Our customers stack hollow ceramic blocks on pallets by hand, and lose staff to it.
We want a floor-mounted six-axis palletising robot arm with a gripper for these blocks, to sell with the control cabinet we already make.

1. Volume is 400 a year. Works cost is to stay below €9,000 for arm and gripper, without the cabinet.
2. Payload is 20 kg at the tool flange, as other tools will follow. Reach is 1895 mm from the first axis to the flange.
3. It turns at least 140 degrees each way about its base, at 100 degrees a second, to serve a conveyor and the pallets around it.
4. A block is 84 mm square, 175 mm tall and 1.1 kg, with a 60 mm square bore open at the top. Blocks stand touching on the pallet. A held block must turn 180 degrees either way. Loss of air (5 bar) must not drop it.
5. Repeatability is ±0.05 mm.
6. Our floor plates need four 20 mm anchor holes on a 350 mm square and four 10 mm dowel holes on a 290 mm square. Our tools need eight M6 threads on a 60 mm circle and two 6 mm dowel holes on a 70 mm circle.
7. Arm and gripper together weigh at most 260 kg, for the site hoists.
8. The cabinet has six 220 V servo drives, 24 V for brakes, and 5.87 kVA in all.
9. After a power cut the arm must hold its pose and still know it.
10. If a control fault runs the base, shoulder or elbow joint past its range at full speed, nothing may break.
11. Sealing is IP54 at the wrist and IP40 elsewhere.
12. We are an iron and aluminium sand foundry with a machine shop. We can't grind gear teeth, and a mould takes twelve chills at most.

## Design

**What 20 kg at 1895 mm asks of the joints**

The shoulder stands 170 mm ahead of the first axis. The upper arm is 730 mm, the forearm 825.5 mm with a 100 mm offset at the elbow, and the wrist 164 mm. Stretched out, that gives 170 + 730 + √(825.5² + 100²) + 164 = 1895.5 mm.

In that pose the load alone puts 20 × 9.81 × 1.725 = 338 N m on the shoulder. With the links I estimate 917 N m. The elbow carries 195 N m from the load and about 365 N m in all. These two figures size the arm.

**No balancer, and one arm on one side**

A spring or gas balancer would relieve the shoulder, but it adds pivots, a cylinder and service. A 2 kW motor gives 9.55 × 121 = 1156 N m through its reducer, about 980 after losses. That is 63 more than the estimated 917, so the cost aim decides against the balancer. The 1 kW motor would give 577 N m before losses, which is too little.

A forked upper arm would need a second bearing at each end. I put a single arm on the robot's right, bolted to the reducers' output carriers. Each motor then lies in the barrel on its own axis and comes out from the left. The price is twist in the arm, because its load hangs to one side.

**Iron below the shoulder, aluminium beyond it**

The base is grey iron and the turret ductile iron, since their weight loads no lifting joint. Upper arm, elbow housing, forearm and tilt body are A356 aluminium. The upper arm casting is about 17 kg. In iron, with the same walls, it would gain some 28 kg, or 28 × 9.81 × 0.365 = 100 N m at the shoulder, and the total would pass 980.

All are sand castings round cores. At 400 a year our own patterns cost less than dies, and a core makes each link a hollow box. By my estimate turret and elbow housing each need all twelve chills, so neither can take another boss that needs one.

**A base joint with a hole through it**

The leads must pass up the first axis, so its motor can't stand there. It stands 120 mm behind, shaft down, and drives a hollow cycloidal reducer through a 22-tooth pinion and a 98-tooth wheel of module 2. The ratio is 36.75 × 98/22 = 163.7, so 100 degrees a second needs 2730 rpm of the motor's 3000.

We can't grind teeth. The wheel is therefore cut from bar that is already quenched and tempered, and hobbed last. The pinion is case-hardened and its flanks stay as they are. Each gear is thinned by 0.04 mm. At the flange that is 0.08/98/36.75 × 1895 = 0.04 mm of play, because the reducer comes after the gears.

The base joint lifts nothing. It is rated 980 N m, with 2450 at peak. Against an estimated 165 kg m² stretched out, the peak gives about 15 rad/s².

**Elbow and wrist**

The elbow has a 1 kW motor and a reducer rated 412 N m, against 365 needed.

The three wrist joints use one 400 W motor type and strain-wave reducers.

- The forearm's roll has a belt to a hollow 80:1 unit, good for 101 N m after losses. It needs about 36 with 20 kg at the flange, and about 85 with 20 kg where the block sits.
- The wrist's tilt has a 100:1 unit rated 87 N m. Its worst case is 20 kg held where the block sits, 412 mm from the axis: 81 N m, about 85 with the link's own weight.
- The flange has a 50:1 unit good for 47 N m. With 20 kg at the gripper's 190 mm offset it needs 37.

A tilt motor on its own axis would stick out of the fork by most of its 118 mm length. It lies 150 mm back instead, inside the forearm, and drives by belt. A ball bearing in the far cheek supports the tilt body and slides axially, so it can't fight the reducer.

**Holding a block that has neighbours**

Blocks touch on the pallet, so fingers can't go outside. A suction cup would have only the 12 mm walls to sit on, and would let go when air fails. The gripper spreads two rubber-faced fingers inside the bore. Its spring presses each with 50 N, and air draws them in. At a friction of 0.6 they hold 2 × 50 × 0.6 = 60 N, against a block of 11 N.

**Running into the ends**

Base, shoulder and elbow have urethane buffers three degrees beyond their working range. At 110 degrees a second the base joint carries ½ × 165 × 1.92² = 304 J. Its buffer, 50 mm across and 30 high, is chosen for 330 J at half its height, with about 55 kN. The motor's rotor adds some 50 J, and a faulty drive may still push, so the buffer can be pressed further. Over those 15 mm, 180 mm from the axis, the peak torque adds 2450 × 0.015/0.18 = 204 J, which makes 558 J in all. The shoulder has the same size, though stretched out at its 146 degrees a second it carries more still. The elbow has a smaller one, chosen for 135 J. At 134 degrees a second the load alone brings it ½ × 20 × 0.9955² × 2.34² = 54 J, and the peak torque 1030 × 0.0125/0.121 = 106 J. That is 160 J before links and rotor are counted. Each is pressed between solid faces, so no stud takes the blow.

Before release all three joints therefore need larger buffers than the model below has, sized for links, load, rotor and a pushing drive together. They will cost some swing, of which the base has 15 degrees to spare, and the force on lugs and castings must be worked out again.

**Leads, air and memory**

Two connectors at the rear feed the harness. It rises through a steel tube of 54 mm bore, twisting in loose braid, and leaves the turret in a conduit. The conduit hangs in a loop at the shoulder, then runs inside the upper arm. Laid outside the arm it could catch on the stack. The loop, and the conduit's end at the elbow, remain exposed and still need a guard. Thin leads go on through the forearm's roll joint and the hollow trunnion of the wrist. They form a harness of their own, which unplugs under the elbow cover.

Air runs outside the forearm to the gripper. Every motor has a brake and an absolute encoder. Two lithium cells keep the encoders' counts, joined through diodes so that one can be changed at a time.

**Plates, covers and bought parts**

Motors, reducers, bearings, belts, buffers and gripper cylinder are bought. Motor plates, brackets and panels are laser-cut. The hood over the first motor and two caps are vacuum-formed ABS, which needs only a simple former. One pulley is our own, because it must fit a 45 mm hollow shaft.

**Building and servicing it**

The base stands on an open stand, so its underside stays free. The first reducer goes into the turret with its centre gear and wheel, and both are lowered on to the base. The pinion follows with its motor. Then come upper arm, elbow, forearm and wrist, each on a spigot and clocked by a dowel in a slot. The harnesses go in before the base's plates. A 6 mm plate dropped into slots across each joint sets its zero. The three large reducers have grease inlets and outlets.

**Check against the brief**

1. Cost: not costed; bought parts, castings and shop hours must be added up against the €9,000 before release. No balancer, sand castings, unground gears, formed covers and catalogue drives serve it.
2. Reach: met, 1895.5 mm. Payload: not shown yet. On estimated link masses with the load's centre at the flange, the shoulder keeps only 6 % in reserve. With the centre some 240 mm ahead of the flange, the elbow has none left, and where the block sits the wrist's tilt keeps 2 %. The links are to be weighed before release; what falls short needs a stronger motor or reducer, as the elbow does for tools that reach further. To be confirmed under load.
3. Swing and speed: met, 155 degrees each way, of which the larger buffers may take 15 at most, and 2730 rpm at 100 degrees a second.
4. Block: the flange can turn 360 degrees either way, but the hose should allow only about 225. With this gripper the controller therefore stops it at 200, which leaves 20 beyond the 180 asked for; the hose is to be tested. Air loss: met at rest, 60 N against 11 N at the assumed friction; the hold in a fast move or emergency stop is still to be worked out.
5. Repeatability: to be tested. The gear stage alone can use 0.04 mm, and the lost motion of reducers and belts has yet to be added.
6. Floor and tool faces: met, with four holes each of 20 and 10 mm on 350 and 290 mm squares, and eight M6 and two 6 mm holes on 60 and 70 mm circles.
7. Mass: met, about 232 kg of 260.
8. Supply: the voltages match. The motors add up to 6.2 kW on 5.87 kVA, so they can't all give full power together. Cycle to be tested, once its peak power is worked out and the controller set to cap it.
9. Power cut: brakes and backed-up encoders on all six joints; holding to be tested, and the shoulder brake's torque checked against 917/121 = 7.6 N m.
10. Overrun: not met yet, as the buffers of all three joints may be pressed past half their height: at the base 558 J meet a buffer chosen for 330, at the elbow at least 160 J meet one chosen for 135. Once that is cured, to be tested at all six ends at full speed, loaded and with the drive pushing, before any arm is sold. The three wrist joints have only software limits.
11. Sealing: gaskets and O-rings at the wrist, covers elsewhere; to be tested. The roll joint's 28 mm cable tube still lets dust from the elbow into the wrist, so it needs a seal round the leads.
12. Shop limits: met for the gears, as we grind no tooth. By my estimate no mould exceeds twelve chills; the foundry must confirm that, and again if larger buffers make the lugs on turret and elbow housing thicker. Some short edges where pockets meet cast skin still need a hand scraper.

design.py (build123d, millimetres) builds the pieces and their assembly, and ends with product, the parts list, where each made piece names the folder of its shop programs. Part 1 of 4:

FILE: design.py
"""Six-axis palletising arm: 20 kg payload, 1895 mm reach, with a block gripper."""
import math
from bisect import bisect
from dataclasses import dataclass, replace
from functools import cache
from itertools import accumulate

from build123d import *


# ---------------------------------------------------------------- axes
SHOULDER_X, SHOULDER_Z = 170, 494.6
ARM_LENGTH, FOREARM_LENGTH, WRIST_LENGTH = 730, 825.5, 164
ELBOW_OFFSET = 100
POSE_J1, POSE_J2, POSE_J3, POSE_J6 = 100, -10, 28, 30  # left, forward and down are positive
POSE_J5 = 90 - POSE_J2 - POSE_J3
J1_LIMIT, J2_FORWARD, J2_BACK, J3_DOWN, J3_UP = 155, 140, 65, 75, 110  # the controller's, from the upright pose
OVERRUN = 3  # degrees from each of these to its buffer

# Each link has a frame of its own: x forward, y to the robot's left.
TURRET = Location()
BASE = Rot(0, 0, -POSE_J1)
ARM = Pos(SHOULDER_X, 0, SHOULDER_Z) * Rot(0, POSE_J2, 0)
ELBOW = ARM * Pos(0, 0, ARM_LENGTH) * Rot(0, POSE_J3, 0)
FOREARM = ELBOW * Pos(0, 0, ELBOW_OFFSET)
TILT = FOREARM * Pos(FOREARM_LENGTH, 0, 0) * Rot(0, POSE_J5, 0)
TOOL = TILT * Pos(WRIST_LENGTH, 0, 0) * Rot(0, 90, 0) * Rot(0, 0, 180 + POSE_J6)  # z out of the flange, x along the bar


# ---------------------------------------------------------------- sculpted bodies
def outline(x, y0, y1, z0, z1, n, mid, slope):
    """The section at x: y0 to y1 wide at the parting height mid, z0 to z1 high; n is its fullness, slope its draft."""
    y, half, edges = (y0 + y1) / 2, (y1 - y0) / 2, []
    for high, power in zip((z1 - mid, z0 - mid), n):
        lean = min(slope * abs(high), 0.6 * half)
        turns = [k * math.pi / 400 for k in range(401)]
        rise = [abs(math.sin(t)) ** (2 / power) if 0 < k < 400 else 0 for k, t in enumerate(turns)]
        fine = [(x, y + (half - lean * r) * math.copysign(abs(math.cos(t)) ** (2 / power), math.cos(t)), mid + high * r) for t, r in zip(turns, rise)]
        run = [0, *accumulate(math.dist(a, b) for a, b in zip(fine, fine[1:]))]
        spots = [(bisect(run, s := run[-1] * k / 12) - 1, s) for k in range(1, 12)]
        inner = [tuple(a + (b - a) * (s - run[i]) / (run[i + 1] - run[i]) for a, b in zip(fine[i], fine[i + 1])) for i, s in spots]
        ways = [Vector(0, -lean, way * high).normalized() * (run[-1] / 12) for way in (1, -1)]
        edges.append(Edge.make_spline([Vector(p) for p in (fine[0], *inner, fine[-1])], ways, parameters=list(range(13)), scale=False))
    return Wire(edges)


def round_end(row, depth, about):
    """Rows that close an end as a disc with a rounded rim, about "y" or "z"."""
    x, y0, y1, z0, z1, n, mid = row
    y, rows = (y0 + y1) / 2, []
    for f in (0.12, 0.2, 0.3, 0.4, 0.5, 0.6, 0.7, 0.8, 0.87, 0.93, 0.97, 0.99, 1):
        rim = (1 - (1 - f * f) ** (min(n) / 2)) ** (1 / min(n))
        fy, fz = (rim, f) if about == "y" else (f, rim)
        rows.append((x + depth * (1 - math.sqrt(1 - f * f)), y + (y0 - y) * fy, y + (y1 - y) * fy, mid + (z0 - mid) * fz, mid + (z1 - mid) * fz, n, mid))
    return rows


def even(rows, count):
    """Rows at even steps, on curves through the given ones that never overshoot."""
    flat = [(*r[:5], *r[5], r[6]) for r in rows]
    steps = [math.hypot(b[0] - a[0], max(abs(v - u) for u, v in zip(a[1:5], b[1:5]))) for a, b in zip(flat, flat[1:])]
    rates = [[(v - u) / h for u, v in zip(a, b)] for a, b, h in zip(flat, flat[1:], steps)]
    slopes = [rates[0], *([2 * p * q / (p + q) if p * q > 0 else 0 for p, q in zip(a, b)] for a, b in zip(rates, rates[1:])), rates[-1]]
    out = []
    for i in range(count):
        s, k = i * sum(steps) / (count - 1), 0
        while k < len(steps) - 1 and s > steps[k]:
            s, k = s - steps[k], k + 1
        t, h = s / steps[k], steps[k]
        r = [(1 + 2 * t) * (1 - t) ** 2 * a + t * (1 - t) ** 2 * h * p + t * t * (3 - 2 * t) * b + t * t * (t - 1) * h * q
             for a, b, p, q in zip(flat[k], flat[k + 1], slopes[k], slopes[k + 1])]
        out.append((*r[:5], (r[5], r[6]), r[7]))
    return out


@cache
def body(rows, frame="along", start=None, end=None, count=24, draft=2):
    """A smooth solid through rows (place, from, to, from, to, fullness, parting)."""
    rows = [(*r[:5], r[5] if isinstance(r[5], tuple) else (r[5], r[5]), r[6] if len(r) > 6 else 0) for r in rows]
    if start:
        rows = round_end(rows[0], *start) + rows[1:]
    if end:
        rows = rows[:-1] + round_end(rows[-1], -end[0], end[1])[::-1]
    rows = even(rows, count)
    near = [(rows[max(k - 1, 0)], rows[min(k + 1, count - 1)]) for k in range(count)]
    steep = [min(math.hypot(1, max(abs(b[1] - a[1]), abs(b[2] - a[2])) / (b[0] - a[0])), 4) for a, b in near]
    plane = {"along": Plane.XY, "edgewise": Plane.XZ, "upright": Plane.ZX}[frame]
    return Solid.make_loft([plane * outline(*r, math.tan(math.radians(draft)) * s) for r, s in zip(rows, steep)])


# ---------------------------------------------------------------- features
X, Y, Z = Vector(1, 0, 0), Vector(0, 1, 0), Vector(0, 0, 1)
PITCH = {3: 0.5, 4: 0.7, 5: 0.8, 6: 1, 8: 1.25, 10: 1.5, 12: 1.75}
CLEARANCE = {3: 3.4, 4: 4.5, 5: 5.5, 6: 6.6, 8: 9, 10: 11, 12: 13.5}
COUNTERBORE = {3: 6.5, 4: 8, 5: 10, 6: 11, 8: 14, 10: 18, 12: 20}
STOCK, DRAFT, LEAD_IN, PLAY = 3, 2, 0.5, 0.04  # machining stock, degrees of draft, chamfer, what a pilot is under its bore
SLOT_PLAY = 0.02  # an m6 dowel slides in its slot
RIM_STOCK = 2
DRILL_POINT = 0.3  # length of a 118 degree point, in diameters


def facing(origin, normal, x_dir):
    return Plane(origin=origin, x_dir=x_dir, z_dir=normal)


def up(z):
    return facing((0, 0, z), Z, X)


def down(z):
    return facing((0, 0, z), -Z, X)


def polar(radius, angle):
    return radius * math.cos(math.radians(angle)), radius * math.sin(math.radians(angle))


def sloped(x, z, angle):
    """The plane through (x, z) that rises forward at this angle."""
    c, s = polar(1, angle)
    return facing((x, 0, z), (-s, 0, c), (c, 0, s))


def leaning(angle):
    """The direction so many degrees forward of upright."""
    return Z.rotate(Axis.Y, angle)


def circle_of(pcd, count, first=0, without=()):
    return tuple(polar(pcd / 2, first + 360 * k / count) for k in range(count) if k not in without)


def corners(length, width, x=0, y=0):
    return tuple((x + i * length / 2, y + j * width / 2) for i, j in ((1, -1), (1, 1), (-1, 1), (-1, -1)))


def oblong(length, width, radius, x=0, y=0):
    """A rounded rectangle, as the circles (x, y, radius) at its corners."""
    return tuple((*p, radius) for p in corners(length - 2 * radius, width - 2 * radius, x, y))


def grown(circles, by):
    return tuple((x, y, r + by) for x, y, r in circles)


def hull(circles, z=0):
    """The outline of tangents and arcs round circles that are listed anticlockwise."""
    if len(circles) == 1:
        return Wire.make_circle(circles[0][2], Plane((*circles[0][:2], z)))
    pairs = list(zip(circles, (*circles[1:], circles[0])))
    normals = [math.degrees(math.atan2(b[1] - a[1], b[0] - a[0]) - math.acos((a[2] - b[2]) / math.dist(a[:2], b[:2]))) for a, b in pairs]
    on = lambda c, angle: Vector(c[0], c[1], z) + Vector(polar(c[2], angle))
    edges = []
    for (a, b), first, last in zip(pairs, normals, (*normals[1:], normals[0])):
        edges += [Edge.make_line(on(a, first), on(b, first)), Edge.make_three_point_arc(on(b, first), on(b, first + (last - first) % 360 / 2), on(b, last))]
    return Wire(edges)


def pad(plane, circles, start, end, draft=0, crown=0):
    """That outline extruded from start to end; it narrows by the draft, and crown rounds its far edge."""
    inset = abs(end - start) * math.tan(math.radians(draft))
    if not draft:
        solid = Solid.extrude(Face(hull(circles, start)), (0, 0, end - start))
    elif len(circles) == 1:
        x, y, r = circles[0]
        solid = Solid.make_cone(r, r - inset, abs(end - start), facing((x, y, start), (0, 0, end - start), X))
    else:
        solid = Solid.make_loft([hull(circles, start), hull(grown(circles, -inset), end)], ruled=True)
    if crown:
        solid = solid.fillet(crown, solid.edges().group_by(Axis.Z)[-1 if end > start else 0])
    return plane.location * solid


def disc(diameter, x=0, y=0):
    return ((x, y, diameter / 2),)


def spun(profile, plane=Plane.XY):
    """A solid of revolution about the plane's normal, from points (diameter, z)."""
    return plane.location * Solid.revolve(Face(Wire.make_polygon([(d / 2, 0, z) for d, z in profile])), 360, Axis.Z)


def tube(outer, inner, start, end, plane=Plane.XY):
    return spun(((inner, start), (outer, start), (outer, end), (inner, end)), plane)


def broken(profile, *edges, by=LEAD_IN):
    """The profile with a chamfer at each of these corners."""
    out = []
    for k, (d, z) in enumerate(profile):
        for e, w in (profile[k - 1], profile[(k + 1) % len(profile)]) if k in edges else ((d, z),):
            share = by / (math.hypot((e - d) / 2, w - z) or 1)
            out.append((d + (e - d) * share, z + (w - z) * share))
    return tuple(out)


def block(x0, x1, y0, y1, z0, z1, plane=Plane.XY):
    return plane.location * Solid.make_box(x1 - x0, y1 - y0, z1 - z0, Plane((x0, y0, z0)))


def cut(*tools):
    """Takes solids, or lists of them, away from the part that is being built."""
    add([s for t in tools for s in (t if isinstance(t, list) else [t])], mode=Mode.SUBTRACT)


@dataclass(frozen=True)
class Bore:
    """A stepped round seat: (diameter, floor) along the face's normal, cleared from top; pilots get a lead-in."""
    face: Plane
    top: float
    steps: tuple
    pilots: tuple = ()

    def solid(self):
        profile, mouth = [(0, self.top)], self.top
        for d, floor in self.steps:
            profile += [(d + 2 * LEAD_IN, mouth), (d, mouth - LEAD_IN)] if d in self.pilots else [(d, mouth)]
            profile.append((d, mouth := floor))
        return spun([*profile, (0, mouth)], self.face)


@dataclass(frozen=True)
class Flat:
    """A milled face or pocket: its floor is the plane, and the outline is cleared up to top."""
    face: Plane
    circles: tuple
    top: float

    def solid(self):
        return pad(self.face, self.circles, 0, self.top)


@dataclass(frozen=True)
class Bolts:
    """A screwed joint. The threads begin at the face, whose normal points to the heads; grip is what they clamp."""
    face: Plane
    spots: tuple
    size: int
    length: float
    grip: float
    sink: float = 0  # height of the counterbore
    through: float = 0  # thickness of a piece that is tapped right through
    deep: float = 0  # a stated thread depth
    standard: str = "ISO4762"
    fine: float = 0  # a pitch other than the coarse one
    washer: tuple = (0, 0, 0)  # bore, outside, thickness; it lies in the counterbore
    passage: float = 0  # a stated depth of the tap drill

    def on(self, plane):
        return replace(self, face=Plane(plane.location * self.face.location))

    @property
    def pitch(self):
        return self.fine or PITCH[self.size]

    @property
    def thread(self):
        return self.through or self.deep or math.ceil(self.length - self.head_at + 2 * self.pitch)

    @property
    def drilled(self):
        return self.through or self.passage or math.ceil(self.thread + 2.5 * self.pitch)

    @property
    def head_at(self):
        return self.grip + self.washer[2]

    @property
    def counterbore(self):
        return max(COUNTERBORE[self.size], self.washer[1] + 1)

    def places(self, height=0):
        return [self.face.location * Pos(x, y, height) for x, y in self.spots]

    def tapped(self):
        core = round(self.size - self.pitch, 1)
        end = [(0, self.thread)] if self.through else [(core, self.thread), (core, self.drilled), (0, self.drilled + DRILL_POINT * core)]
        hole = spun([(0, 0), (self.size, 0), (self.size, -self.thread), *((d, -z) for d, z in end)])
        return [place * hole for place in self.places()]

    def cleared(self):
        d, wide = CLEARANCE[self.size], self.counterbore
        head = [(wide, self.grip), (wide, self.grip + self.sink)] if self.sink else []
        hole = spun([(0, 0), (d, 0), (d, self.grip), *head, (0, self.grip + self.sink)])
        return [place * hole for place in self.places()]

    def threads(self):
        return [{"male": False, "d": self.size, "pitch": self.pitch, "from": a.position, "to": b.position}
                for a, b in zip(self.places(), self.places(-self.thread))]


@dataclass(frozen=True)
class Dowels:
    """Pins across a joint face, half in each piece, in reamed holes."""
    face: Plane
    spots: tuple
    size: int = 6
    length: float = 16
    reamed: float = 10
    travel: float = 0  # to each side, where the last hole is a slot

    def on(self, plane):
        return replace(self, face=Plane(plane.location * self.face.location))

    def opposite(self):
        return replace(self, face=Plane(self.face.location * down(0).location), spots=tuple((x, -y) for x, y in self.spots))

    def clocked(self):
        """The other piece of a joint that a spigot or the first pin centres: the last pin only clocks it, in a slot"""
        return replace(self.opposite(), travel=0.5)

    def places(self, height=0):
        return [self.face.location * Pos(x, y, height) for x, y in self.spots]

    @property
    def round_ones(self):
        return replace(self, spots=self.spots[:-1], travel=0) if self.travel else self

    @property
    def slots(self):
        """The last pin's slot points at what centres the joint."""
        centre, pin = (Vector(spot) for spot in (*CENTRE, *self.spots)[-2:])
        ends = [pin + (pin - centre).normalized() * side * self.travel for side in (-1, 1)]
        return [Flat(self.face.offset(-self.reamed), tuple((end.X, end.Y, (self.size + SLOT_PLAY) / 2) for end in ends), self.reamed)] if self.travel else []

    def holes(self):
        core, end = self.size - 0.2, -self.reamed - 1.5
        hole = spun([(0, 0), (self.size, 0), (self.size, -self.reamed), (core, -self.reamed), (core, end), (0, end - DRILL_POINT * core)])
        return [place * hole for place in self.round_ones.places()] + [slot.solid() for slot in self.slots]


@dataclass(frozen=True)
class Lug:
    """A cast stop lug. The plane is its top, from which it widens by the draft; its long sides take the blow."""
    top: Plane
    length: float
    width: float
    height: float

    def solid(self):
        root = grown(oblong(self.length, self.width, 6), self.height * math.tan(math.radians(DRAFT)))
        return pad(self.top, root, -self.height, 0, DRAFT, crown=3)

    def backing(self, margin, depth, reach=0):
        """What the core leaves standing behind it, to spread the load into the wall; reach carries it on at one end."""
        return pad(self.top, grown(oblong(self.length + reach, self.width, 6, reach / 2), margin), -depth, 0)

    def stud(self, side, drop, size):
        c, s = polar(1, DRAFT)
        return Bolts(facing((0, side * (self.width / 2 + drop * s / c), -drop), (0, side * c, s), X), CENTRE, size, size, 0).on(self.top)


# Urethane stop buffers: diameter, height, stud. At half height the large one takes 330 J with 55 kN, the small one 135 J with 27 kN
LARGE_BUFFER, SMALL_BUFFER = (50, 30, 10), (35, 25, 8)
GAUGE = 6  # a plate this thick drops into the slots on both sides of a joint when that stands at zero


def zero_slot(floor, start, end, top):
    return Flat(floor, ((start, 0, GAUGE / 2), (end, 0, GAUGE / 2)), top)


def scallops(bolts, angles, run=14):
    """Pockets for the screws' heads, each open toward its angle."""
    r = COUNTERBORE[bolts.size] / 2 + 0.3
    return [Flat(bolts.face.offset(bolts.grip), ((x, y, r), (x + polar(run, a)[0], y + polar(run, a)[1], r)), bolts.sink) for (x, y), a in zip(bolts.spots, angles)]


def plain(bolts):
    return replace(bolts, sink=0)


CENTRE = ((0, 0),)
CORD, GROOVE_WIDTH, GROOVE_DEPTH = 2, 2.8, 1.6  # face O-rings, squeezed by a fifth


def groove(plane, bore):
    return tube(bore + CORD + GROOVE_WIDTH, bore + CORD - GROOVE_WIDTH, -GROOVE_DEPTH, 0, plane)


def in_groove(plane):
    return plane.location * Pos(0, 0, CORD / 2 - GROOVE_DEPTH)


def ring_seat(face, pilot):
    """A step round a pilot's bore; the O-ring on the pilot is squeezed in it by the flange."""
    return Flat(face.offset(-GROOVE_DEPTH), disc(pilot + 2 * GROOVE_WIDTH), GROOVE_DEPTH)


GLAND_WIDTH = 2.65


def gland(bore, z):
    """The turned groove for an O-ring that seals in this bore: its root diameter, and its two sides."""
    return bore - 2 * GROOVE_DEPTH, z - GLAND_WIDTH / 2, z + GLAND_WIDTH / 2


GREASE_PLUG = Bolts(up(0), CENTRE, 10, 8, 0, through=18, standard="DIN908", fine=1)  # seals by its collar, on a spot face
PLUG_SEAT = 20
TAPER_PLUG = replace(GREASE_PLUG, standard="DIN906")  # seals in its thread, so the face may stay as cast


def outlet(face, passage):
    """The drilled way by which old grease leaves a reducer, with a sunk taper plug."""
    return replace(TAPER_PLUG, face=face, grip=-3, through=0, passage=passage)


KEYS = {14: (5, 2), 19: (6, 2.5), 22: (6, 2.5), 45: (8, 2)}  # shaft: its key's width and how far it stands out (DIN 6885; a low key on the hollow shaft)


def key(shaft, start, end):
    width, proud = KEYS[shaft]
    return block(shaft / 2 - 2, shaft / 2 + proud, -width / 2 + 0.01, width / 2 - 0.01, start, end)


def keyway_floor(shaft):
    return shaft / 2 + KEYS[shaft][1] + 0.3


def keyway(shaft, start, end):
    return block(0, keyway_floor(shaft), -KEYS[shaft][0] / 2, KEYS[shaft][0] / 2, start, end)


@dataclass(frozen=True)
class Servo:
    """An AC servo with brake and absolute encoder. Its flange is z = 0 and its shaft points to +z."""
    name: str
    side: float
    diagonal: float
    pilot: float
    pcd: float
    bolt: int
    flange: float
    shaft: int
    shoulder: float
    reach: float
    end_screw: int
    stator: float  # where each section ends, behind the flange
    brake: float
    encoder: float
    cap: float
    grams: tuple  # stator, rotor, brake, encoder
    power: tuple  # mouth of each socket
    signal: tuple
    out: tuple  # the way its plugs come out

    def bolts(self, length, through=0):
        return Bolts(down(0), circle_of(self.pcd, 4, 45), self.bolt, length, self.flange, through=through)

    def end_bolt(self, length, grip, standard="ISO4762"):
        return Bolts(up(self.reach), CENTRE, self.end_screw, length, grip, deep=2.5 * self.end_screw + 1, standard=standard)


LARGE = Servo("AC servo motor 130 frame 220 V 2 kW 11 A 9.55 N m, 3000 rpm at most, shaft oil seal, 24 V brake, absolute encoder",
              130, 166, 110, 145, 8, 12, 22, 8, 55, 8, 135, 182, 216, 100, (5600, 2000, 1300, 300), (77, 14, -150), (77, -14, -150), (0, 0, 1))
MEDIUM = Servo("AC servo motor 100 frame 220 V 1 kW 5.6 A 4.77 N m, 3000 rpm at most, shaft oil seal, 24 V brake, absolute encoder",
               100, 134, 80, 115, 8, 12, 19, 6, 45, 6, 92, 128, 158, 72, (3200, 1200, 900, 200), (58, 14, -96), (58, -14, -96), (0, 0, 1))
SMALL = Servo("AC servo motor 60 frame 220 V 400 W 2.6 A 1.27 N m, 6000 rpm at most, shaft oil seal, 24 V brake, absolute encoder",
              60, 80, 50, 70, 5, 7, 14, 4, 30, 5, 66, 96, 118, 56, (850, 330, 340, 80), (13, -12, -118), (-13, -12, -118), (0, 0, -1))


@dataclass(frozen=True)
class Cycloid:
    """A two-stage cycloidal reducer. The carrier's face is z = 0, and z runs toward the motor."""
    name: str
    hub: float
    length: float
    nose: float
    flange: float
    spigot: float
    bore: float
    case_spots: tuple
    case_size: int
    carrier_spots: tuple
    dowel_spot: tuple
    o_ring: float  # on the carrier's face, inside its screws
    grams: tuple  # case, carrier, one main bearing, input gear
    washer: tuple = (0, 0, 0)  # under the carrier's screws
    nose_at: float = 20
    flange_at: float = 30
    seat_at: float = 50
    end_at: float = 63

    @property
    def case_bolts(self):
        return Bolts(down(self.seat_at), self.case_spots, self.case_size, 35, self.seat_at - self.flange_at)

    @property
    def carrier_bolts(self):
        return Bolts(down(0), self.carrier_spots, 12, 45 if any(self.washer) else 40, HUB_WEB, sink=STOCK + 1, washer=self.washer)

    @property
    def dowel(self):
        return Dowels(down(0), (self.dowel_spot,), 10, 20, 12)


HUB_WEB = 22
HUB_WASHER = (13, 24, 3)  # 55 kN a screw is 180 MPa on the aluminium arm; friction then carries 4500 N m at J2 and 1900 at J3
RV1 = Cycloid("hollow cycloidal reducer size 100C, 36.75:1, 980 N m", 160, 72, 200, 250, 206, 66, circle_of(228, 16, 11.25, (7, 8)), 10,
              circle_of(126, 12, 0, (2, 6, 10)), (-63, 0), 100, (7300, 9800, 500, 900))
RV2 = Cycloid("cycloidal reducer size 110E, 121:1, 1078 N m", 156, 67, 190, 244, 190, 40, circle_of(220, 12, 15), 10,
              circle_of(122, 12, 0, (2, 6, 10)), (-61, 0), 100, (6500, 9000, 490, 400), HUB_WASHER)
RV3 = Cycloid("cycloidal reducer size 40E, 121:1, 412 N m", 112, 65, 145, 190, 145, 36, circle_of(168, 12, 15), 8,
              circle_of(78, 9, 20, (1, 4, 7)), (-39, 0), 50, (3900, 4300, 360, 260), HUB_WASHER)
CENTRE_GEAR_D, CENTRE_GEAR_FLANGE = 80, 80  # its journal, and the face that carries the wheel
CENTRE_BEARING = (80, 100, 10)  # 6816
TUBE_SEAL = (62, 80, 8)
TILT_BEARING = (60, 78, 10)  # 6812


def make_ring(bore, outside, width):
    """A bearing, seal, spacer or washer, standing on z = 0."""
    with BuildPart() as ring:
        with BuildSketch():
            Circle(outside / 2)
            Circle(bore / 2, mode=Mode.SUBTRACT)
        extrude(amount=width)
    return ring.part


def make_bearing_ring(bore, outside, width, inner):
    mid, play = (bore + outside) / 2, 0 if inner else 0.03
    race = ((mid, 0), (mid, 0.3 * width - play), (mid + 4, 0.3 * width - play), (mid + 4, 0.7 * width + play), (mid, 0.7 * width + play), (mid, width))
    seat = bore if inner else outside
    with BuildPart() as ring:
        add(spun(broken([(seat, width), (seat, 0), *((d + 2 * play, z) for d, z in race)], 0, 1)))
    return ring.part


def make_oil_seal(shaft, seat, width):
    """As sold: its lip is under the shaft's size and its rubber jacket over the seat's."""
    with BuildPart() as seal:
        add(spun(broken(((shaft + 2, 0), (shaft - 0.6, 2), (shaft + 2, width), (seat + 0.25, width), (seat + 0.25, 0)), 3)))
    return seal.part


def make_o_ring(bore):
    with BuildPart() as ring:
        Torus((bore + CORD) / 2, CORD / 2)
    return ring.part


def servo_section(m):
    with BuildSketch() as frame:
        Rectangle(m.side, m.side)
        with PolarLocations(m.pcd / 2 + m.bolt, 4, 45):
            SlotCenterToCenter(2 * m.bolt, COUNTERBORE[m.bolt] + 2, mode=Mode.SUBTRACT)
    return frame.sketch


@cache
def make_servo_stator(m):
    with BuildPart() as stator:
        with BuildSketch():
            Rectangle(m.side, m.side)
            Circle(m.diagonal / 2, mode=Mode.INTERSECT)
        extrude(amount=-m.flange)
        extrude(servo_section(m), amount=-m.stator, dir=Z)
        add(spun(broken(((0, 0), (m.pilot - PLAY, 0), (m.pilot - PLAY, m.shoulder - 1), (0, m.shoulder - 1)), 2)))
        cut(tube(m.shaft + 6.06, 0, -m.stator, m.shoulder), m.bolts(0).cleared())
        cut(tube(0.5 * m.side + 1, 0, 7.9 - m.stator, 0.1 - m.flange))
    return stator.part


@cache
def make_servo_rotor(m):
    journal, core, nose = m.shaft + 6, 0.5 * m.side, m.shaft - 0.02
    with BuildPart() as rotor:
        add(spun(broken(((0, m.reach), (nose, m.reach), (nose, m.shoulder), (journal, m.shoulder), (journal, -m.flange), (core, -m.flange), (core, 8 - m.stator),
                         (journal, 8 - m.stator), (journal, 2 - m.brake), (8, 2 - m.brake), (8, -m.brake - 10), (0, -m.brake - 10)), 1)))
        add(key(m.shaft, m.shoulder + 3, m.reach - 2))
        cut(m.end_bolt(0, 0).tapped())
    return rotor.part


@cache
def make_servo_brake(m):
    with BuildPart() as brake:
        extrude(Pos(0, 0, -m.brake) * servo_section(m), amount=m.brake - m.stator, dir=Z)
        cut(tube(m.shaft + 7, 0, -m.brake, -m.stator))
        for (x, y, z), size in ((m.power, 23 if m is LARGE else 18), (m.signal, 18)) if m is not SMALL else ():  # angled sockets
            add(block(m.side / 2 - 1, x, y - size / 2 + 1, y + size / 2 - 1, z - 28, z - 8))
            add(pad(Plane.XY, disc(size, x, y), z, z - 28))
    return brake.part


@cache
def make_servo_encoder(m):
    with BuildPart() as encoder:
        add(pad(Plane.XY, disc(m.cap), -m.brake, -m.encoder, crown=3))
        cut(tube(9, 0, -m.brake - 11, -m.brake))
    return encoder.part


def make_cycloid_case(r):
    seat, ring = r.hub + 14, r.hub + 4
    with BuildPart() as case:
        add(spun(broken(((r.nose, r.nose_at), (r.nose, r.flange_at), (r.flange, r.flange_at), (r.flange, r.seat_at), (r.spigot - PLAY, r.seat_at),
                         (r.spigot - PLAY, r.end_at), (seat, r.end_at), (seat, r.seat_at), (ring, r.seat_at), (ring, r.nose_at + 12), (seat, r.nose_at + 12),
                         (seat, r.nose_at + 2), (r.hub + 1, r.nose_at + 2), (r.hub + 1, r.nose_at)), 0, 2, 5)))
        cut(r.case_bolts.cleared(), groove(up(r.seat_at), r.spigot + 2))
    return case.part


def make_main_bearing(r):
    return make_ring(r.hub - 11.94, r.hub + 14, 10)


def main_bearing_places(r):
    return Pos(0, 0, r.nose_at + 2), Pos(0, 0, r.seat_at)


def make_cycloid_carrier(r):
    hub, waist, low, high = r.hub - PLAY, r.hub - 12, r.nose_at + 1.95, r.seat_at + 10.05
    with BuildPart() as carrier:
        add(spun(broken(((r.bore, 0), (hub, 0), (hub, low), (waist, low), (waist, high), (hub, high), (hub, r.length), (r.bore, r.length)), 1)))
        cut(r.carrier_bolts.tapped(), r.dowel.holes(), groove(down(0), r.o_ring))
        if r is RV1:
            cut(tube(CENTRE_GEAR_D + 0.08, 0, r.seat_at + 1.9, r.length))
    return carrier.part


def make_centre_gear():
    """The hollow input gear that comes with the J1 reducer."""
    with BuildPart() as gear:
        add(tube(CENTRE_GEAR_D, RV1.bore, RV1.seat_at + 2, GEAR_ROOM + CENTRE_BEARING[2]))
        add(tube(116, RV1.bore, CENTRE_GEAR_FLANGE - WHEEL_BOLTS.through, CENTRE_GEAR_FLANGE))
        cut(WHEEL_BOLTS.tapped())
    return gear.part


def make_input_gear(r, m):
    """The keyed input gear that comes with a reducer, in its motor's frame."""
    tip = m.reach + INPUT_GEAR_NOSE
    with BuildPart() as gear:
        add(spun(broken(((m.shaft, m.shoulder + 2), (r.bore - 2, m.shoulder + 2), (r.bore - 2, m.reach + 8), (24, m.reach + 8), (24, tip), (0, tip), (0, m.reach),
                         (m.shaft, m.reach)), 0, 2, 4)))
        cut(keyway(m.shaft, m.shoulder, m.reach), m.end_bolt(0, INPUT_GEAR_NOSE).cleared())
    return gear.part


INPUT_GEAR_NOSE = 28


@dataclass(frozen=True)
class StrainWave:
    """A housed strain wave reducer with its crossed-roller bearing. The output face is z = 0, and z runs toward the input."""
    name: str
    hub: float
    nose: float
    nose_at: float
    flange: float
    flange_at: float
    seat_at: float
    spigot: float
    end_at: float
    cup: float
    bore: float
    grams: tuple  # circular spline and housing, flexspline and output, wave generator


SW4 = StrainWave("hollow strain wave reducer size 32, 80:1, 118 N m", 124, 125, 19, 146, 20, 49, 100, 63, 82, 36, (1650, 1000, 450))
SW5 = StrainWave("sealed strain wave reducer size 25 with input shaft, 100:1, 87 N m", 63, 86, 9, 110, 20, 36, 85, 42, 62, 0, (850, 480, 220))
SW6 = StrainWave("strain wave reducer size 25, 50:1, 51 N m", 63, 85, 1, 107, 22, 40, 80, 44, 62, 20, (830, 480, 190))


def roller_track(w, play=0):
    """The outside of the output ring and flexspline, with the vee of the crossed rollers."""
    z = w.nose_at + 7
    return [(d + play, h) for d, h in ((w.hub - PLAY, z - 3), (w.hub + 3, z), (w.hub - PLAY, z + 3), (w.hub - PLAY, z + 12 + play), (w.cup, z + 12 + play), (w.cup, w.seat_at - 1 + play))]


def make_circular_spline(w, bolts, opening):
    with BuildPart() as spline:
        add(spun([(opening, w.seat_at - 0.92), (opening, w.end_at), (w.spigot - 1, w.end_at), (w.spigot - PLAY, w.end_at - LEAD_IN), (w.spigot - PLAY, w.seat_at),
                  (w.flange - PLAY, w.seat_at), (w.flange - PLAY, w.flange_at), (w.nose - PLAY, w.flange_at), (w.nose - PLAY, w.nose_at), (w.hub + PLAY, w.nose_at),
                  *roller_track(w, 2 * PLAY)]))
        cut(*(b.cleared() for b in bolts))
    return spline.part


def make_flexspline(w, bolts, dowel):
    floor = w.nose_at + 17
    with BuildPart() as output:
        profile = [(w.bore, 0), (w.hub - 1, 0), (w.hub - PLAY, LEAD_IN), *roller_track(w), (w.cup - 2, w.seat_at - 1), (w.cup - 2, floor), (w.bore, floor)]
        add(spun(broken(profile, 0) if w is SW6 else profile))
        cut(bolts.tapped(), dowel.holes())
    return output.part


def make_wave_generator(w):
    with BuildPart() as cam:
        add(tube(w.cup - 2.08, w.bore if w is SW4 else 0, w.seat_at - 9, w.seat_at - 1))
        if w is SW4:
            add(tube(HOLLOW_SHAFT - 0.02, w.bore, w.seat_at - 1, J4_PULLEY_AT + PULLEY_WIDTH))
            add(tube(HOLLOW_SHAFT + 5, w.bore, w.seat_at - 1, J4_PULLEY_AT - PULLEY_HUB))
            add(key(HOLLOW_SHAFT, J4_PULLEY_AT + 2, J4_PULLEY_AT + PULLEY_WIDTH - 2))
        elif w is SW5:
            add(tube(SMALL.shaft + 6, 0, w.seat_at - 1, J5_MOTOR_AT + SMALL.shoulder))
            add(tube(SMALL.shaft - 0.02, 0, w.seat_at - 1, J5_MOTOR_AT + SMALL.reach))
            add(key(SMALL.shaft, J5_MOTOR_AT + SMALL.shoulder + 3, J5_MOTOR_AT + SMALL.reach - 2))
            cut(RIM_BOLT.on(up(J5_MOTOR_AT)).tapped())
        else:
            end, shoulder = J6_MOTOR_AT - SMALL.reach, J6_MOTOR_AT - SMALL.shoulder
            add(tube(26, 0, w.seat_at - 1, shoulder - 1))
            cut(tube(SMALL.shaft, 0, end, shoulder))
            cut(keyway(SMALL.shaft, end, shoulder), J6_END_BOLT.on(down(J6_MOTOR_AT)).cleared())
    return cam.part


HEADS = {3: (5.5, 2.5), 4: (7, 3), 5: (8.5, 4), 6: (10, 5), 8: (13, 6), 10: (16, 8), 12: (18, 10)}  # ISO 4762: head, key


@cache
def make_screw(standard, size, length):
    head, socket = HEADS[size]
    high, side, top = size, 0.9 * size, head - 0.2 * size
    if standard == "ISO7380":
        head, socket, high, side, top = 1.9 * size, {3: 2, 4: 2.5, 5: 3}[size], 0.55 * size, 0.15 * size, 0.9 * size
    elif standard == "DIN908":
        head, socket, high, side, top = size + 4, 5, 3, 2.5, size + 3
    elif standard in ("ISO4026", "DIN906"):
        socket, high = size / 2, 0
    crown = ((head, 0), (head, side), (top, high)) if high else ()
    with BuildPart() as screw:
        add(spun(((0, -length), (size - 1, -length), (size, 0.5 - length), (size, 0), *crown, (0, high))))
        with BuildSketch(up(high)):
            RegularPolygon(socket / 2, 6, major_radius=False)
        extrude(amount=-0.55 * (high or size), mode=Mode.SUBTRACT)
    return screw.part


@cache
def make_dowel(size, length):
    with BuildPart() as pin:
        add(spun(broken(((0, 0), (size, 0), (size, length), (0, length)), 1, 2)))
    return pin.part


# ---------------------------------------------------------------- base
ANCHOR_SQUARE, ANCHOR_HOLE, DOWEL_SQUARE, BASE_DOWEL = 350, 20, 290, 10
FOOT_HALF, FOOT_WAIST, FOOT_LUG, FOOT_UNDER, FOOT_TOP = 209, 192, 140, 3, 30
CONE_FOOT, CONE_TOP, BASE_TOP, BASE_CEILING = 366, 296, 182, 137
BOX_REAR, BOX_HALF, BOX_TOP, BOX_MID, PANEL_Y = -241, 95, 158, 82, 99
J1 = up(162)
TUBE_PILOT, TUBE_GLAND = TUBE_SEAL[0], TUBE_SEAL[0] + 2 * GROOVE_DEPTH  # the cable tube is centred and sealed in the base
# Grease goes in at the turret, above the gears, and leaves under the reducer by a gallery, a well and a drilled way
GALLERY, WELL_D, WELL_AT, DRAIN_ANGLE, DRAIN_Z = (94, -4), 8, 42, 60, 149
BASE_SEAT = Bore(J1, 9, ((RV1.hub + 26, 6), (RV1.hub, 0), GALLERY, (TUBE_PILOT, -30)), (RV1.hub, TUBE_PILOT))
J1_WELL = Bore(facing((*polar(WELL_AT, DRAIN_ANGLE), J1.origin.Z), Z, X), GALLERY[1], ((WELL_D, -16),))
J1_DRAIN = replace(GREASE_PLUG, face=facing((*polar(150, DRAIN_ANGLE), DRAIN_Z), polar(1, DRAIN_ANGLE), Z), through=0, passage=107)
J1_DRAIN_FACE = Flat(facing(J1_DRAIN.face.origin - Z * 8, Z, J1_DRAIN.face.z_dir), oblong(26, 38, 10.5, 13), BASE_TOP - DRAIN_Z + 8)
BASE_ZERO = zero_slot(facing((0, 0, BASE_TOP - GAUGE), Z, Y), 132, 154, GAUGE + 1)
BOTTOM_RECESS = Bore(down(8), 12, ((370, 0),))
BOTTOM_BOLTS = Bolts(BOTTOM_RECESS.face, circle_of(355, 6), 5, 10, 2, standard="ISO7380")
TUBE_SEAT = Bore(down(J1.origin.Z - HUB_WEB), STOCK + 1, ((102, 0), (TUBE_GLAND, -GROOVE_WIDTH)), (TUBE_GLAND,))
TUBE_BOLTS = Bolts(TUBE_SEAT.face, circle_of(84, 4, 45), 5, 16, 6)
ANCHOR_FACES = tuple(Bore(facing((x, y, FOOT_TOP - 2), Z, X), 3, ((40, 0),)) for x, y in corners(ANCHOR_SQUARE, ANCHOR_SQUARE))
REAR_FACE = facing((BOX_REAR, 0, BOX_MID), -X, -Y)
REAR_CUT = Flat(up(0), oblong(21, 260, 10, BOX_REAR - 10.5), BOX_TOP + 5)
REAR_OPENING = oblong(164, 110, 12, 0, -2)
CONNECTOR_PLATE = (218, 150, 6)
REAR_BOLTS = Bolts(REAR_FACE, (*corners(190, 130), (0, 66), (0, -67)), 5, 12, CONNECTOR_PLATE[2])
PANEL = (72, 82, 4)
PANEL_FACES = tuple(facing((-187, side * PANEL_Y, 91), side * Y, -side * X) for side in (-1, 1))
PANEL_CUTS = tuple(Flat(up(48), oblong(PANEL[0] + 20, 21, 10, f.origin.X, f.offset(10.5).origin.Y), BOX_TOP - 43) for f in PANEL_FACES)
PANEL_BOLTS = Bolts(up(0), corners(60, 70), 4, 10, PANEL[2], standard="ISO7380")
# The turret's lug meets a buffer on each side of a wedge, square to its face
J1_LUG_AT, J1_LUG_HALF, STOP_ANGLE = 180, 20, 180 - J1_LIMIT - OVERRUN
STOP_SEAT = Vector(-J1_LUG_AT, -J1_LUG_HALF - LARGE_BUFFER[1]).rotate(Axis.Z, -STOP_ANGLE)
STOP_BLOCK, STOP_FOOT, BUFFER_Z = (50, 112, 70), 22, 48
STOP_FACE = Flat(facing((STOP_SEAT.X, 0, BOX_TOP), Z, X), oblong(STOP_BLOCK[0] + 6, STOP_BLOCK[1] + 20, 11), 6)
STOP_BOLTS = Bolts(up(0), ((0, -42), (0, 42)), 12, 30, 10, sink=STOP_FOOT - 10)
STOP_DOWELS = Dowels(up(0), ((0, -16), (0, 16)), 12, 24, 13)
BUFFER_STUDS = tuple(Bolts(facing((0, side * STOP_SEAT.Y, BUFFER_Z), polar(1, side * (90 - STOP_ANGLE)), Z), CENTRE, LARGE_BUFFER[2], LARGE_BUFFER[2], 0) for side in (-1, 1))
STOP_WEDGE = tuple((x, side * (STOP_SEAT.Y - (x * polar(1, STOP_ANGLE)[1] + 5) / polar(1, STOP_ANGLE)[0]), 5) for x, side in ((19, -1), (19, 1), (-19, 1), (-19, -1)))
BRACKET_SHEET, BRACKET_WIDTH, BRACKET_FOOT, BRACKET_HEIGHT, BRACKET_BAR = 4, 40, 25, 60, 8
POST_HEIGHT = 200  # the J1 and J2 leads twist over 360 mm of the axis before they are tied
BRACKET_BOLTS = Bolts(up(0), ((18.5, -12), (18.5, 12)), 4, 10, BRACKET_SHEET)
BASE_BRACKET = facing((-112, 16, TUBE_SEAT.face.origin.Z), -Z, Y)
BASE_BRACKET_FACE = Flat(BASE_BRACKET, oblong(36, 50, 11, BRACKET_FOOT / 2), STOCK + 1)
LUG_THICK, EARTH_WASHER = 0.8, (5.3, 10, 1.2)
EARTH_BOLT = Bolts(up(0), CENTRE, 5, 8, LUG_THICK + EARTH_WASHER[2])
BASE_EARTH = Bore(facing((-95, -50, TUBE_SEAT.face.origin.Z), -Z, X), STOCK + 1, ((52, 0),))


@cache
def base_skin():
    with BuildPart() as skin:
        with BuildSketch(up(FOOT_UNDER)) as foot:
            with BuildLine():
                for angle in range(0, 360, 90):
                    turned = lambda x, y: Vector(x, y).rotate(Axis.Z, angle)
                    ThreePointArc(turned(FOOT_HALF, -FOOT_LUG), turned(FOOT_WAIST, 0), turned(FOOT_HALF, FOOT_LUG))
                    ThreePointArc(turned(FOOT_HALF, FOOT_LUG), turned(194, 194), turned(FOOT_LUG, FOOT_HALF))
            make_face()
        extrude(amount=FOOT_TOP - FOOT_UNDER, taper=DRAFT)
        sole = Solid.extrude_taper(down(FOOT_UNDER).location * foot.sketch_local.face(), (0, 0, -FOOT_UNDER - STOCK), DRAFT)
        add([(sole & pad(Plane.XY, oblong(120, 120, 25, x, y), FOOT_UNDER, -STOCK, 5)).solid() for x, y in corners(380, 380)])
        add(spun(((0, FOOT_TOP - 1), (CONE_FOOT + 10, FOOT_TOP - 1), (CONE_FOOT + 1, FOOT_TOP + 3), (CONE_FOOT - 4, FOOT_TOP + 9), (CONE_TOP, BASE_TOP),
                  (CONE_TOP - 20, BASE_TOP), (CONE_TOP - 30, 160), (RV1.hub + 30, 160), (RV1.hub + 20, 171), (0, 171))))
        add(pad(Plane.XY, oblong(92, 2 * BOX_HALF + 20, 8, -192), FOOT_UNDER, BOX_TOP + STOCK, 1.2, crown=4))
        add(pad(Plane.XY, oblong(90, 2 * BOX_HALF + 4, 10, -140), FOOT_UNDER, BOX_TOP, 1.2, crown=6))
        add(pad(Plane.XY, oblong(16, 228, 6, BOX_REAR + 3), FOOT_UNDER, BOX_TOP + 4, 1.2))
    return skin.part


@cache
def base_room():
    with BuildPart() as room:
        add(spun(((0, -30), (334, -30), (340, FOOT_UNDER), (338, FOOT_TOP + 8), (298, BASE_CEILING - 8), (282, BASE_CEILING), (0, BASE_CEILING))))
        add(pad(REAR_FACE, REAR_OPENING, -150, 40))
        add([(pad(f, oblong(52, 62, 7), -24, 8) & base_skin()).solid() for f in PANEL_FACES])
    return room.part


def make_base():
    with BuildPart() as base:
        add(base_skin())
        cut(base_room())
        cut(block(-300, 300, -300, 300, -10, 0))
        cut([f.solid() for f in (BASE_SEAT, BOTTOM_RECESS, REAR_CUT, STOP_FACE, BASE_BRACKET_FACE, BASE_EARTH, BASE_ZERO, J1_DRAIN_FACE, *PANEL_CUTS, *ANCHOR_FACES)])
        cut(TUBE_SEAT.solid(), J1_WELL.solid())
        cut(J1_DRAIN.tapped(), STOP_DOWELS.on(STOP_FACE.face).holes())
        with Locations(up(FOOT_TOP)):
            with GridLocations(ANCHOR_SQUARE, ANCHOR_SQUARE, 2, 2):
                Hole(ANCHOR_HOLE / 2, FOOT_TOP)
            with GridLocations(DOWEL_SQUARE, DOWEL_SQUARE, 2, 2):
                Hole(BASE_DOWEL / 2, FOOT_TOP)
        cut(RV1.carrier_bolts.on(J1).cleared(), RV1.dowel.clocked().on(J1).holes(), BOTTOM_BOLTS.tapped(), TUBE_BOLTS.tapped(), REAR_BOLTS.tapped(),
            STOP_THREADS.tapped(), BRACKET_BOLTS.on(BASE_BRACKET).tapped(), EARTH_BOLT.on(BASE_EARTH.face).tapped(), *(PANEL_BOLTS.on(f).tapped() for f in PANEL_FACES))
    return base.part


STOP_THREADS = replace(STOP_BOLTS.on(STOP_FACE.face), through=24)


def make_bottom_plate():
    with BuildPart() as plate:
        with BuildSketch():
            Circle(BOTTOM_RECESS.steps[0][0] / 2 - 0.5)
        extrude(amount=BOTTOM_BOLTS.grip)
        cut(replace(BOTTOM_BOLTS, face=up(0)).cleared())
    return plate.part


SOCKET_CUTOUT, SOCKET_PITCH, SOCKET_BACK, OVER_LEVERS = (86, 35), 90, 12, 57  # size 16 B bulkhead housings, with two locking levers
SOCKET_PLACES = tuple(facing((side * SOCKET_PITCH / 2, 0, CONNECTOR_PLATE[2]), Z, Y) for side in (1, -1))
PIN_PITCH, EARTH_CONTACT_AT = 7, 39
SOCKET_BOLTS = Bolts(up(0), corners(103, 32), 4, 10, 4, through=CONNECTOR_PLATE[2])
AIR_INLET = facing((0, -30, CONNECTOR_PLATE[2]), Z, X)
UNION_THREAD, UNION_LENGTH, UNION_FLATS = 14, 20, 17  # M14 x 1 bulkhead union
PLATE_EARTH = facing((0, 38, 0), -Z, X)
PLATE_EARTH_THREAD = replace(EARTH_BOLT, face=PLATE_EARTH, through=CONNECTOR_PLATE[2])


def make_connector_plate():
    with BuildPart() as plate:
        with BuildSketch():
            RectangleRounded(*CONNECTOR_PLATE[:2], 6)
            with GridLocations(SOCKET_PITCH, 0, 2, 1):
                RectangleRounded(*SOCKET_CUTOUT, 3, rotation=90, mode=Mode.SUBTRACT)
            with Locations((AIR_INLET.origin.X, AIR_INLET.origin.Y)):
                Circle(UNION_THREAD / 2 + 0.25, mode=Mode.SUBTRACT)
        extrude(amount=CONNECTOR_PLATE[2])
        cut(replace(REAR_BOLTS, face=up(0)).cleared(), PLATE_EARTH_THREAD.tapped(), *(SOCKET_BOLTS.on(p).tapped() for p in SOCKET_PLACES))
    return plate.part


def make_base_socket():
    """The pins are on the arm, so that the cabinet's loose cable has none."""
    with BuildPart() as socket:
        with BuildSketch():
            RectangleRounded(113, 43, 5)
        extrude(amount=SOCKET_BOLTS.grip)
        add(pad(Plane.XY, oblong(93, 41, 4), 0, 26))
        add(pad(Plane.XY, oblong(SOCKET_CUTOUT[0] - 2, SOCKET_CUTOUT[1] - 1, 3), 0, -CONNECTOR_PLATE[2] - SOCKET_BACK))
        cut(pad(Plane.XY, oblong(*SOCKET_CUTOUT, 2), 12, 26), SOCKET_BOLTS.cleared())
        with BuildSketch(up(12)), GridLocations(PIN_PITCH, PIN_PITCH, 10, 4):
            Circle(1.25)
        extrude(amount=9)
        with BuildSketch(up(12)), GridLocations(2 * EARTH_CONTACT_AT, 0, 2, 1):  # the earth contacts make first and break last
            Rectangle(1.5, 10)
        extrude(amount=13)
        with BuildSketch(up(14)):
            RectangleRounded(128, OVER_LEVERS - 2, 8)
            RectangleRounded(116, OVER_LEVERS - 10, 4, mode=Mode.SUBTRACT)
            Rectangle(44, OVER_LEVERS, mode=Mode.SUBTRACT)
        extrude(amount=11)
        add([pad(Plane.XZ, disc(8, x, 19.5), side * 20, side * OVER_LEVERS / 2) for x in (-29, 29) for side in (-1, 1)])
    return socket.part


def make_air_union():
    """A push-in bulkhead union for 6 mm hose."""
    with BuildPart() as union:
        with BuildSketch():
            RegularPolygon(UNION_FLATS / 2, 6, major_radius=False)
        extrude(amount=4)
        add([tube(12, 0, 4, 18), tube(UNION_THREAD, 0, -UNION_LENGTH, 0)])
        Hole(2)
    return union.part


def make_union_nut():
    with BuildPart() as nut:
        with BuildSketch():
            RegularPolygon(UNION_FLATS / 2, 6, major_radius=False)
            Circle(UNION_THREAD / 2, mode=Mode.SUBTRACT)
        extrude(amount=4)
    return nut.part


BOARD, BOARD_LIFT = (48, 58, 1.6), 5
PANEL_HOLES = corners(40, 44)
BOARD_BOLTS = Bolts(down(0), PANEL_HOLES, 3, 10, BOARD_LIFT + BOARD[2], through=PANEL[2])
CELL_D, CELL_LENGTH = 14.5, 50.5  # ER14505, size AA, at its largest
CELL_PAD = (25, 40, 5)
TAB_AT, TAB_WIDTH, TAB_DROP = 25.9, 8, 10  # a tab before each end of the cells
CLAMP_SHEET, CLAMP_HEIGHT, CLAMP_SPAN, CLAMP_SIZE = 0.8, CELL_D + 3.3, 30, (48, 50)
CLAMP_BOLTS = Bolts(down(0), PANEL_HOLES, 3, 4, CLAMP_SHEET, through=PANEL[2])


def make_side_panel():
    with BuildPart() as panel:
        with BuildSketch():
            RectangleRounded(*PANEL[:2], 6)
        extrude(amount=PANEL[2])
        cut(PANEL_BOLTS.cleared(), BOARD_BOLTS.tapped())
    return panel.part


def make_encoder_board():
    """Joins the six encoder cables to the signal socket and feeds them from two cells"""
    with BuildPart() as board:
        with BuildSketch():
            RectangleRounded(*BOARD[:2], 5)
            with Locations(*PANEL_HOLES):
                Circle(1.6, mode=Mode.SUBTRACT)
        extrude(amount=BOARD[2])
    return board.part


def make_cell():
    """The wired kind, sleeved over both poles, so that the steel clamp cannot short it."""
    with BuildPart() as cell:
        add(spun(broken(((0, 0), (CELL_D, 0), (CELL_D, CELL_LENGTH), (0, CELL_LENGTH)), 1, 2, by=0.4)))
    return cell.part


def make_cell_clamp():
    """A hat that is screwed flat to the panel and squeezes its foam pad on the cells by a third"""
    t, half, end = CLAMP_SHEET, CLAMP_SPAN / 2, CLAMP_SIZE[0] / 2
    right = [(half, CLAMP_HEIGHT), (half, 0), (end, 0), (end, t), (half + t, t), (half + t, CLAMP_HEIGHT + t)]
    with BuildPart() as clamp:
        with BuildSketch(Plane.XZ) as hat:
            Polygon(*right, *((-x, z) for x, z in right[::-1]), align=None)
            for bends, radius in (((right[0], right[4]), t), ((right[1], right[5]), 2 * t)):
                fillet([v for v in hat.vertices() if any(math.dist((abs(v.X), v.Y), p) < 0.01 for p in bends)], radius)
        extrude(amount=CLAMP_SIZE[1] / 2, both=True)
        top, tip = CLAMP_HEIGHT, CLAMP_HEIGHT - TAB_DROP
        with BuildSketch(Plane.YZ) as tabs:
            Polygon((0, top), (TAB_AT, top), (TAB_AT, tip), (TAB_AT + t, tip), (TAB_AT + t, top + t), (0, top + t), align=None)
            fillet(tabs.vertices().sort_by_distance((TAB_AT, top, 0))[0], t)
            fillet(tabs.vertices().sort_by_distance((TAB_AT + t, top + t, 0))[0], 2 * t)
            mirror(about=Plane.YZ)
        extrude(amount=TAB_WIDTH / 2, both=True)
        cut(replace(CLAMP_BOLTS, face=up(0)).cleared())
    return clamp.part


def make_cell_pad():
    with BuildPart() as foam:
        Box(*CELL_PAD, align=(Align.CENTER, Align.CENTER, Align.MIN))
    return foam.part


def bracket_notches(height):
    return [oblong(40, 28, 3, side * (20 + BRACKET_BAR / 2), height - BRACKET_BAR - 14) for side in (-1, 1)]


def tie_angle(bolts, width, foot, height):
    """An angle with a narrow stem and a cross bar, to which the harness is tied"""
    t = bolts.grip
    with BuildPart() as bracket:
        with BuildSketch(Plane.XZ) as angle:
            Polygon((0, 0), (foot, 0), (foot, t), (t, t), (t, height), (0, height), align=None)
            fillet(angle.vertices().sort_by_distance((t, t, 0))[0], t)
            fillet(angle.vertices().sort_by_distance((0, 0, 0))[0], 2 * t)
        extrude(amount=width / 2, both=True)
        cut([pad(Plane.YZ, notch, -1, t + 1) for notch in bracket_notches(height)], bolts.cleared())
    return bracket.part

TIE_BRACKET, TIE_POST = ((BRACKET_BOLTS, BRACKET_WIDTH, BRACKET_FOOT, height) for height in (BRACKET_HEIGHT, POST_HEIGHT))


def make_tie_bracket():
    return tie_angle(*TIE_BRACKET)


def make_tie_post():
    return tie_angle(*TIE_POST)


def make_stop_block():
    with BuildPart() as stop:
        with BuildSketch():
            RectangleRounded(*STOP_BLOCK[:2], 5)
        extrude(amount=STOP_FOOT)
        add(pad(Plane.XY, STOP_WEDGE, STOP_FOOT, STOP_BLOCK[2]))
        cut(STOP_BOLTS.cleared(), STOP_DOWELS.opposite().holes(), *(stud.tapped() for stud in BUFFER_STUDS))
    return stop.part


@cache
def make_buffer(diameter, height, stud):
    with BuildPart() as buffer:
        add(pad(Plane.XY, disc(diameter), 0, height, crown=3))
        add(tube(stud, 0, -stud, 0))
    return buffer.part


J1_TUBE_D, J1_TUBE_BORE, J1_TUBE_LENGTH = TUBE_PILOT - 0.06, 54, 150
J1_TUBE = broken(((J1_TUBE_BORE, -TUBE_BOLTS.grip), (100, -TUBE_BOLTS.grip), (100, 0), (J1_TUBE_D, 0), (J1_TUBE_D, J1_TUBE_LENGTH), (J1_TUBE_BORE, J1_TUBE_LENGTH)),
                 0, 1, 4, 5, by=1.2)


def make_edge_bush():
    """Lines an end of the cable tube"""
    with BuildPart() as bush:
        barbs = [(J1_TUBE_BORE + over, z + rise) for z in (-10, -7, -4) for over, rise in ((-0.8, 0), (0.2, 2), (0.2, 2.5), (-0.8, 2.5))]
        add(spun(broken(((60, 2), (51, 2), (51, -10), *barbs, (J1_TUBE_BORE - 0.8, 0), (60, 0)), 1, by=1)))
    return bush.part


def make_j1_cable_tube():
    with BuildPart() as guard:
        add(spun(J1_TUBE))
        cut(replace(TUBE_BOLTS, face=down(0)).cleared())
    return guard.part


# ---------------------------------------------------------------- J1 spur stage
MODULE, PINION_TEETH, WHEEL_TEETH, BACKLASH = 2, 22, 98, 0.04  # off each gear; together 0.04 mm of play at full reach
J1_CENTRES = MODULE * (PINION_TEETH + WHEEL_TEETH) / 2
WHEEL_WIDTH, WHEEL_WEB, PINION_WIDTH = 16, 9, 25
WHEEL_BOLTS = Bolts(up(CENTRE_GEAR_FLANGE), circle_of(100, 6), 6, 16, WHEEL_WEB, through=7)
WHEEL = broken(((CENTRE_GEAR_D + PLAY, 0), (MODULE * (WHEEL_TEETH + 2), 0), (MODULE * (WHEEL_TEETH + 2), WHEEL_WIDTH), (170, WHEEL_WIDTH), (160, WHEEL_WEB),
                (CENTRE_GEAR_D + PLAY, WHEEL_WEB)), 0)
PINION_END = LARGE.reach + 0.5
PINION = broken(((LARGE.shaft, LARGE.shoulder), (36, LARGE.shoulder), (36, PINION_END - PINION_WIDTH), (MODULE * (PINION_TEETH + 2), PINION_END - PINION_WIDTH),
                 (MODULE * (PINION_TEETH + 2), PINION_END), (LARGE.shaft, PINION_END)), 0, 1)
PINION_WASHER = (8.4, 30, 3)


def involute_gear(teeth, phase=0):
    """A 20 degree spur gear's outline, with a tooth centred phase pitches from +x."""
    pitch_r = MODULE * teeth / 2
    base_r, root_r, tip_r = pitch_r * math.cos(math.radians(20)), pitch_r - 1.25 * MODULE, pitch_r + MODULE
    unrolled = lambda r: math.tan(a := math.acos(min(base_r / r, 1))) - a
    half = lambda r: math.degrees((math.pi * MODULE / 2 - BACKLASH) / (2 * pitch_r) + unrolled(pitch_r) - unrolled(r))
    start, step, edges = max(base_r, root_r), 360 / teeth, []
    for k in range(teeth):
        at = lambda r, side: Vector(polar(r, (k + phase) * step + side * half(r)))
        edges += [Edge.make_three_point_arc(at(start, s), at((start + tip_r) / 2, s), at(tip_r, s)) for s in (-1, 1)]
        edges += [Edge.make_line(at(root_r, s), at(start, s)) for s in (-1, 1) if start > root_r]
        edges += [Edge.make_line(at(tip_r, -1), at(tip_r, 1)), Edge.make_line(at(root_r, 1), at(root_r, -1).rotate(Axis.Z, step))]
    return Face(Wire(edges))


def make_j1_wheel():
    with BuildPart() as wheel:
        extrude(involute_gear(WHEEL_TEETH), amount=WHEEL_WIDTH, dir=Z)
        cut(spun(((0, 0), WHEEL[1], WHEEL[0], *WHEEL[:3:-1], (0, WHEEL_WIDTH))), replace(WHEEL_BOLTS, face=up(0)).cleared())
    return wheel.part


def make_j1_pinion():
    with BuildPart() as pinion:
        extrude(involute_gear(PINION_TEETH, 0.5), amount=PINION_END, dir=Z)
        add(spun([(d + 1 if d > 40 else d, z) for d, z in PINION]), mode=Mode.INTERSECT)
        cut(keyway(LARGE.shaft, 0, PINION_END))
    return pinion.part


# ---------------------------------------------------------------- turret
# Rows: z, x from and to, y from and to, fullness.
TURRET_SKIN = ((216, -144, 136, -136, 136, 2), (242, -170, 138, -138, 138, 2.1), (266, -204, 141, -137, 137, 2.4), (290, -230, 147, -132, 132, 2.8),
               (330, -238, 160, -120, 120, 3.2), (375, -238, 185, -107, 107, 4), (430, -238, 225, -102, 102, 5), (500, -238, 240, -102, 102, 6),
               (596, -238, 240, -102, 102, 6))
TURRET_ROOM = ((278, -203, 133, -125, 125, 2.6), (330, -229, 150, -111, 111, 3.2), (375, -229, 174, -98, 98, 4), (430, -229, 200, -93, 93, 5),
               (500, -229, 200, -93, 93, 6), (560, -229, 200, -93, 93, 6))
DRUM_D, DRUM_BOTTOM, DRUM_TOP, DECK = 304, 185, 268, 288
HEAD_D, HEAD_LEFT_D, HEAD_HALF, HEAD_OPENING = 270, 236, 106, 200
CARRIER_Y, ARM_INNER = -130, -112  # the faces of the J2 and J3 carriers, and of the arm's hubs
GEAR_ROOM, J1_MOTOR_AT, J2_MOTOR_AT = 100, 128, 102  # from the carrier's face
J2 = facing((SHOULDER_X, CARRIER_Y, SHOULDER_Z), Y, Z)
HEAD = facing((SHOULDER_X, 0, SHOULDER_Z), Y, Z)
SIDE = facing((0, 0, 0), -Y, X)  # x and z as in the link, looking from its right
J1_MOTOR = facing((-J1_CENTRES, 0, J1.origin.Z + J1_MOTOR_AT), -Z, X)
J2_MOTOR = facing(J2.origin + Y * J2_MOTOR_AT, -Y, -X)
SLOPE_ANGLE, SLOPE_LENGTH = 43.5, 420
SLOPE = sloped(-232, 292, SLOPE_ANGLE)
HOOD_FLANGE = ((62, -48, 46), (362, -74, 20), (362, 74, 20), (62, 48, 46))
HOOD_OPENING = ((76, -48, 28), (336, -60, 16), (336, 60, 16), (76, 48, 28))
HOOD_WALL, HOOD_REAR, HOOD_TOP, HOOD_HALF, HOOD_ROUND = 2.7, -207, 526, 80, 28
HOOD_BOLTS = Bolts(SLOPE, tuple((u, side * 87) for u in (95, 220, 345) for side in (-1, 1)), 4, 10, HOOD_WALL, passage=16, standard="ISO7380")
J1_SEAT = Bore(down(J1.origin.Z), -20, ((RV1.flange + 6, -RV1.seat_at), (RV1.spigot, -80)), (RV1.spigot,))
CENTRE_FIT = CENTRE_BEARING[1]  # H7: the pinion's load stands still on the outer ring, so this slides in, and only the inner ring is pressed
CENTRE_SEAT = Bore(down(J1.origin.Z + GEAR_ROOM), STOCK + 1, ((124, 0), (CENTRE_FIT, -CENTRE_BEARING[2]), (92, -12), (TUBE_SEAL[1], -20)),
                   (CENTRE_FIT, TUBE_SEAL[1]))
J1_MOTOR_FACE = Flat(facing(J1_MOTOR.origin, Z, X), oblong(LARGE.side + 5, LARGE.side + 6, 31.5), STOCK + 1)
J1_MOTOR_SEAT = Bore(J1_MOTOR_FACE.face, -GROOVE_DEPTH, ((LARGE.pilot, -8),), (LARGE.pilot,))
J2_SEAT = Bore(facing(J2.origin, -Y, Z), STOCK + 1 - RV2.seat_at, ((RV2.flange + 2, -RV2.seat_at), (RV2.spigot, -70), (LARGE.pilot, -106)), (RV2.spigot,))
J2_MOTOR_SEAT = Flat(facing(J2_MOTOR.origin, Y, Z), oblong(LARGE.side + 9, LARGE.side + 9, 31.5), STOCK + 1)
HEAD_FACE = Bore(HEAD.offset(HEAD_HALF), STOCK + 1, ((HEAD_LEFT_D + 3, 0),))
CAP_BOLTS = Bolts(up(0), circle_of(220, 6, 30), 4, 10, HOOD_WALL, standard="ISO7380")
CONDUIT_D, CONDUIT_BORE, PORT_D, PORT_BORE = 31.2, 26, 80, 44
PORT_DEPTH = 36  # bored right through the leaning wall, so no edge stands in the harness's way
PORT_BOLTS = Bolts(up(0), circle_of(64, 4, 45), 5, 12, 3, sink=5)
TURRET_PORT = facing((-34, -134, 338), -Y, Vector(X).rotate(Axis.Y, 55))
# J2 stops. Forward, a buffer on the arm's dog meets a buttress under the head; backward, the arm's flank meets a buffer on a lug
J2_DOG_AT, J2_DOG_ANGLE = 168, 16
J2_DOG = Lug(facing(leaning(J2_DOG_ANGLE) * J2_DOG_AT - Y * 61, Y, leaning(J2_DOG_ANGLE)), 50, 46, 74)
BUTTRESS_WAY = leaning(J2_DOG_ANGLE + J2_FORWARD + OVERRUN)
BUTTRESS_PLANE = facing(HEAD.origin + BUTTRESS_WAY * J2_DOG_AT + Y.cross(BUTTRESS_WAY) * (J2_DOG.width / 2 + LARGE_BUFFER[1]), Y, BUTTRESS_WAY)
BUTTRESS = ((20, 6.8, 8), (-22, 96, 8), (-90, 70, 8), (-60, 6.8, 8))
J2_LUG = Lug(Plane(Pos(HEAD.origin) * Rot(0, -J2_BACK - OVERRUN, 0) * facing((-149.8, -156, 169), -Y, leaning(4.4)).location), 50, 34, 60)
J2_STUDS = (J2_DOG.stud(1, 25, LARGE_BUFFER[2]), J2_LUG.stud(-1, 23, LARGE_BUFFER[2]))
J1_FILLER = facing((0, -147, 248), -Y, X)
DECK_PLUGS = replace(TAPER_PLUG, face=up(TURRET_ROOM[0][0]), spots=((0, -69), (0, 69)), through=13)  # they vent the gear room at the first filling
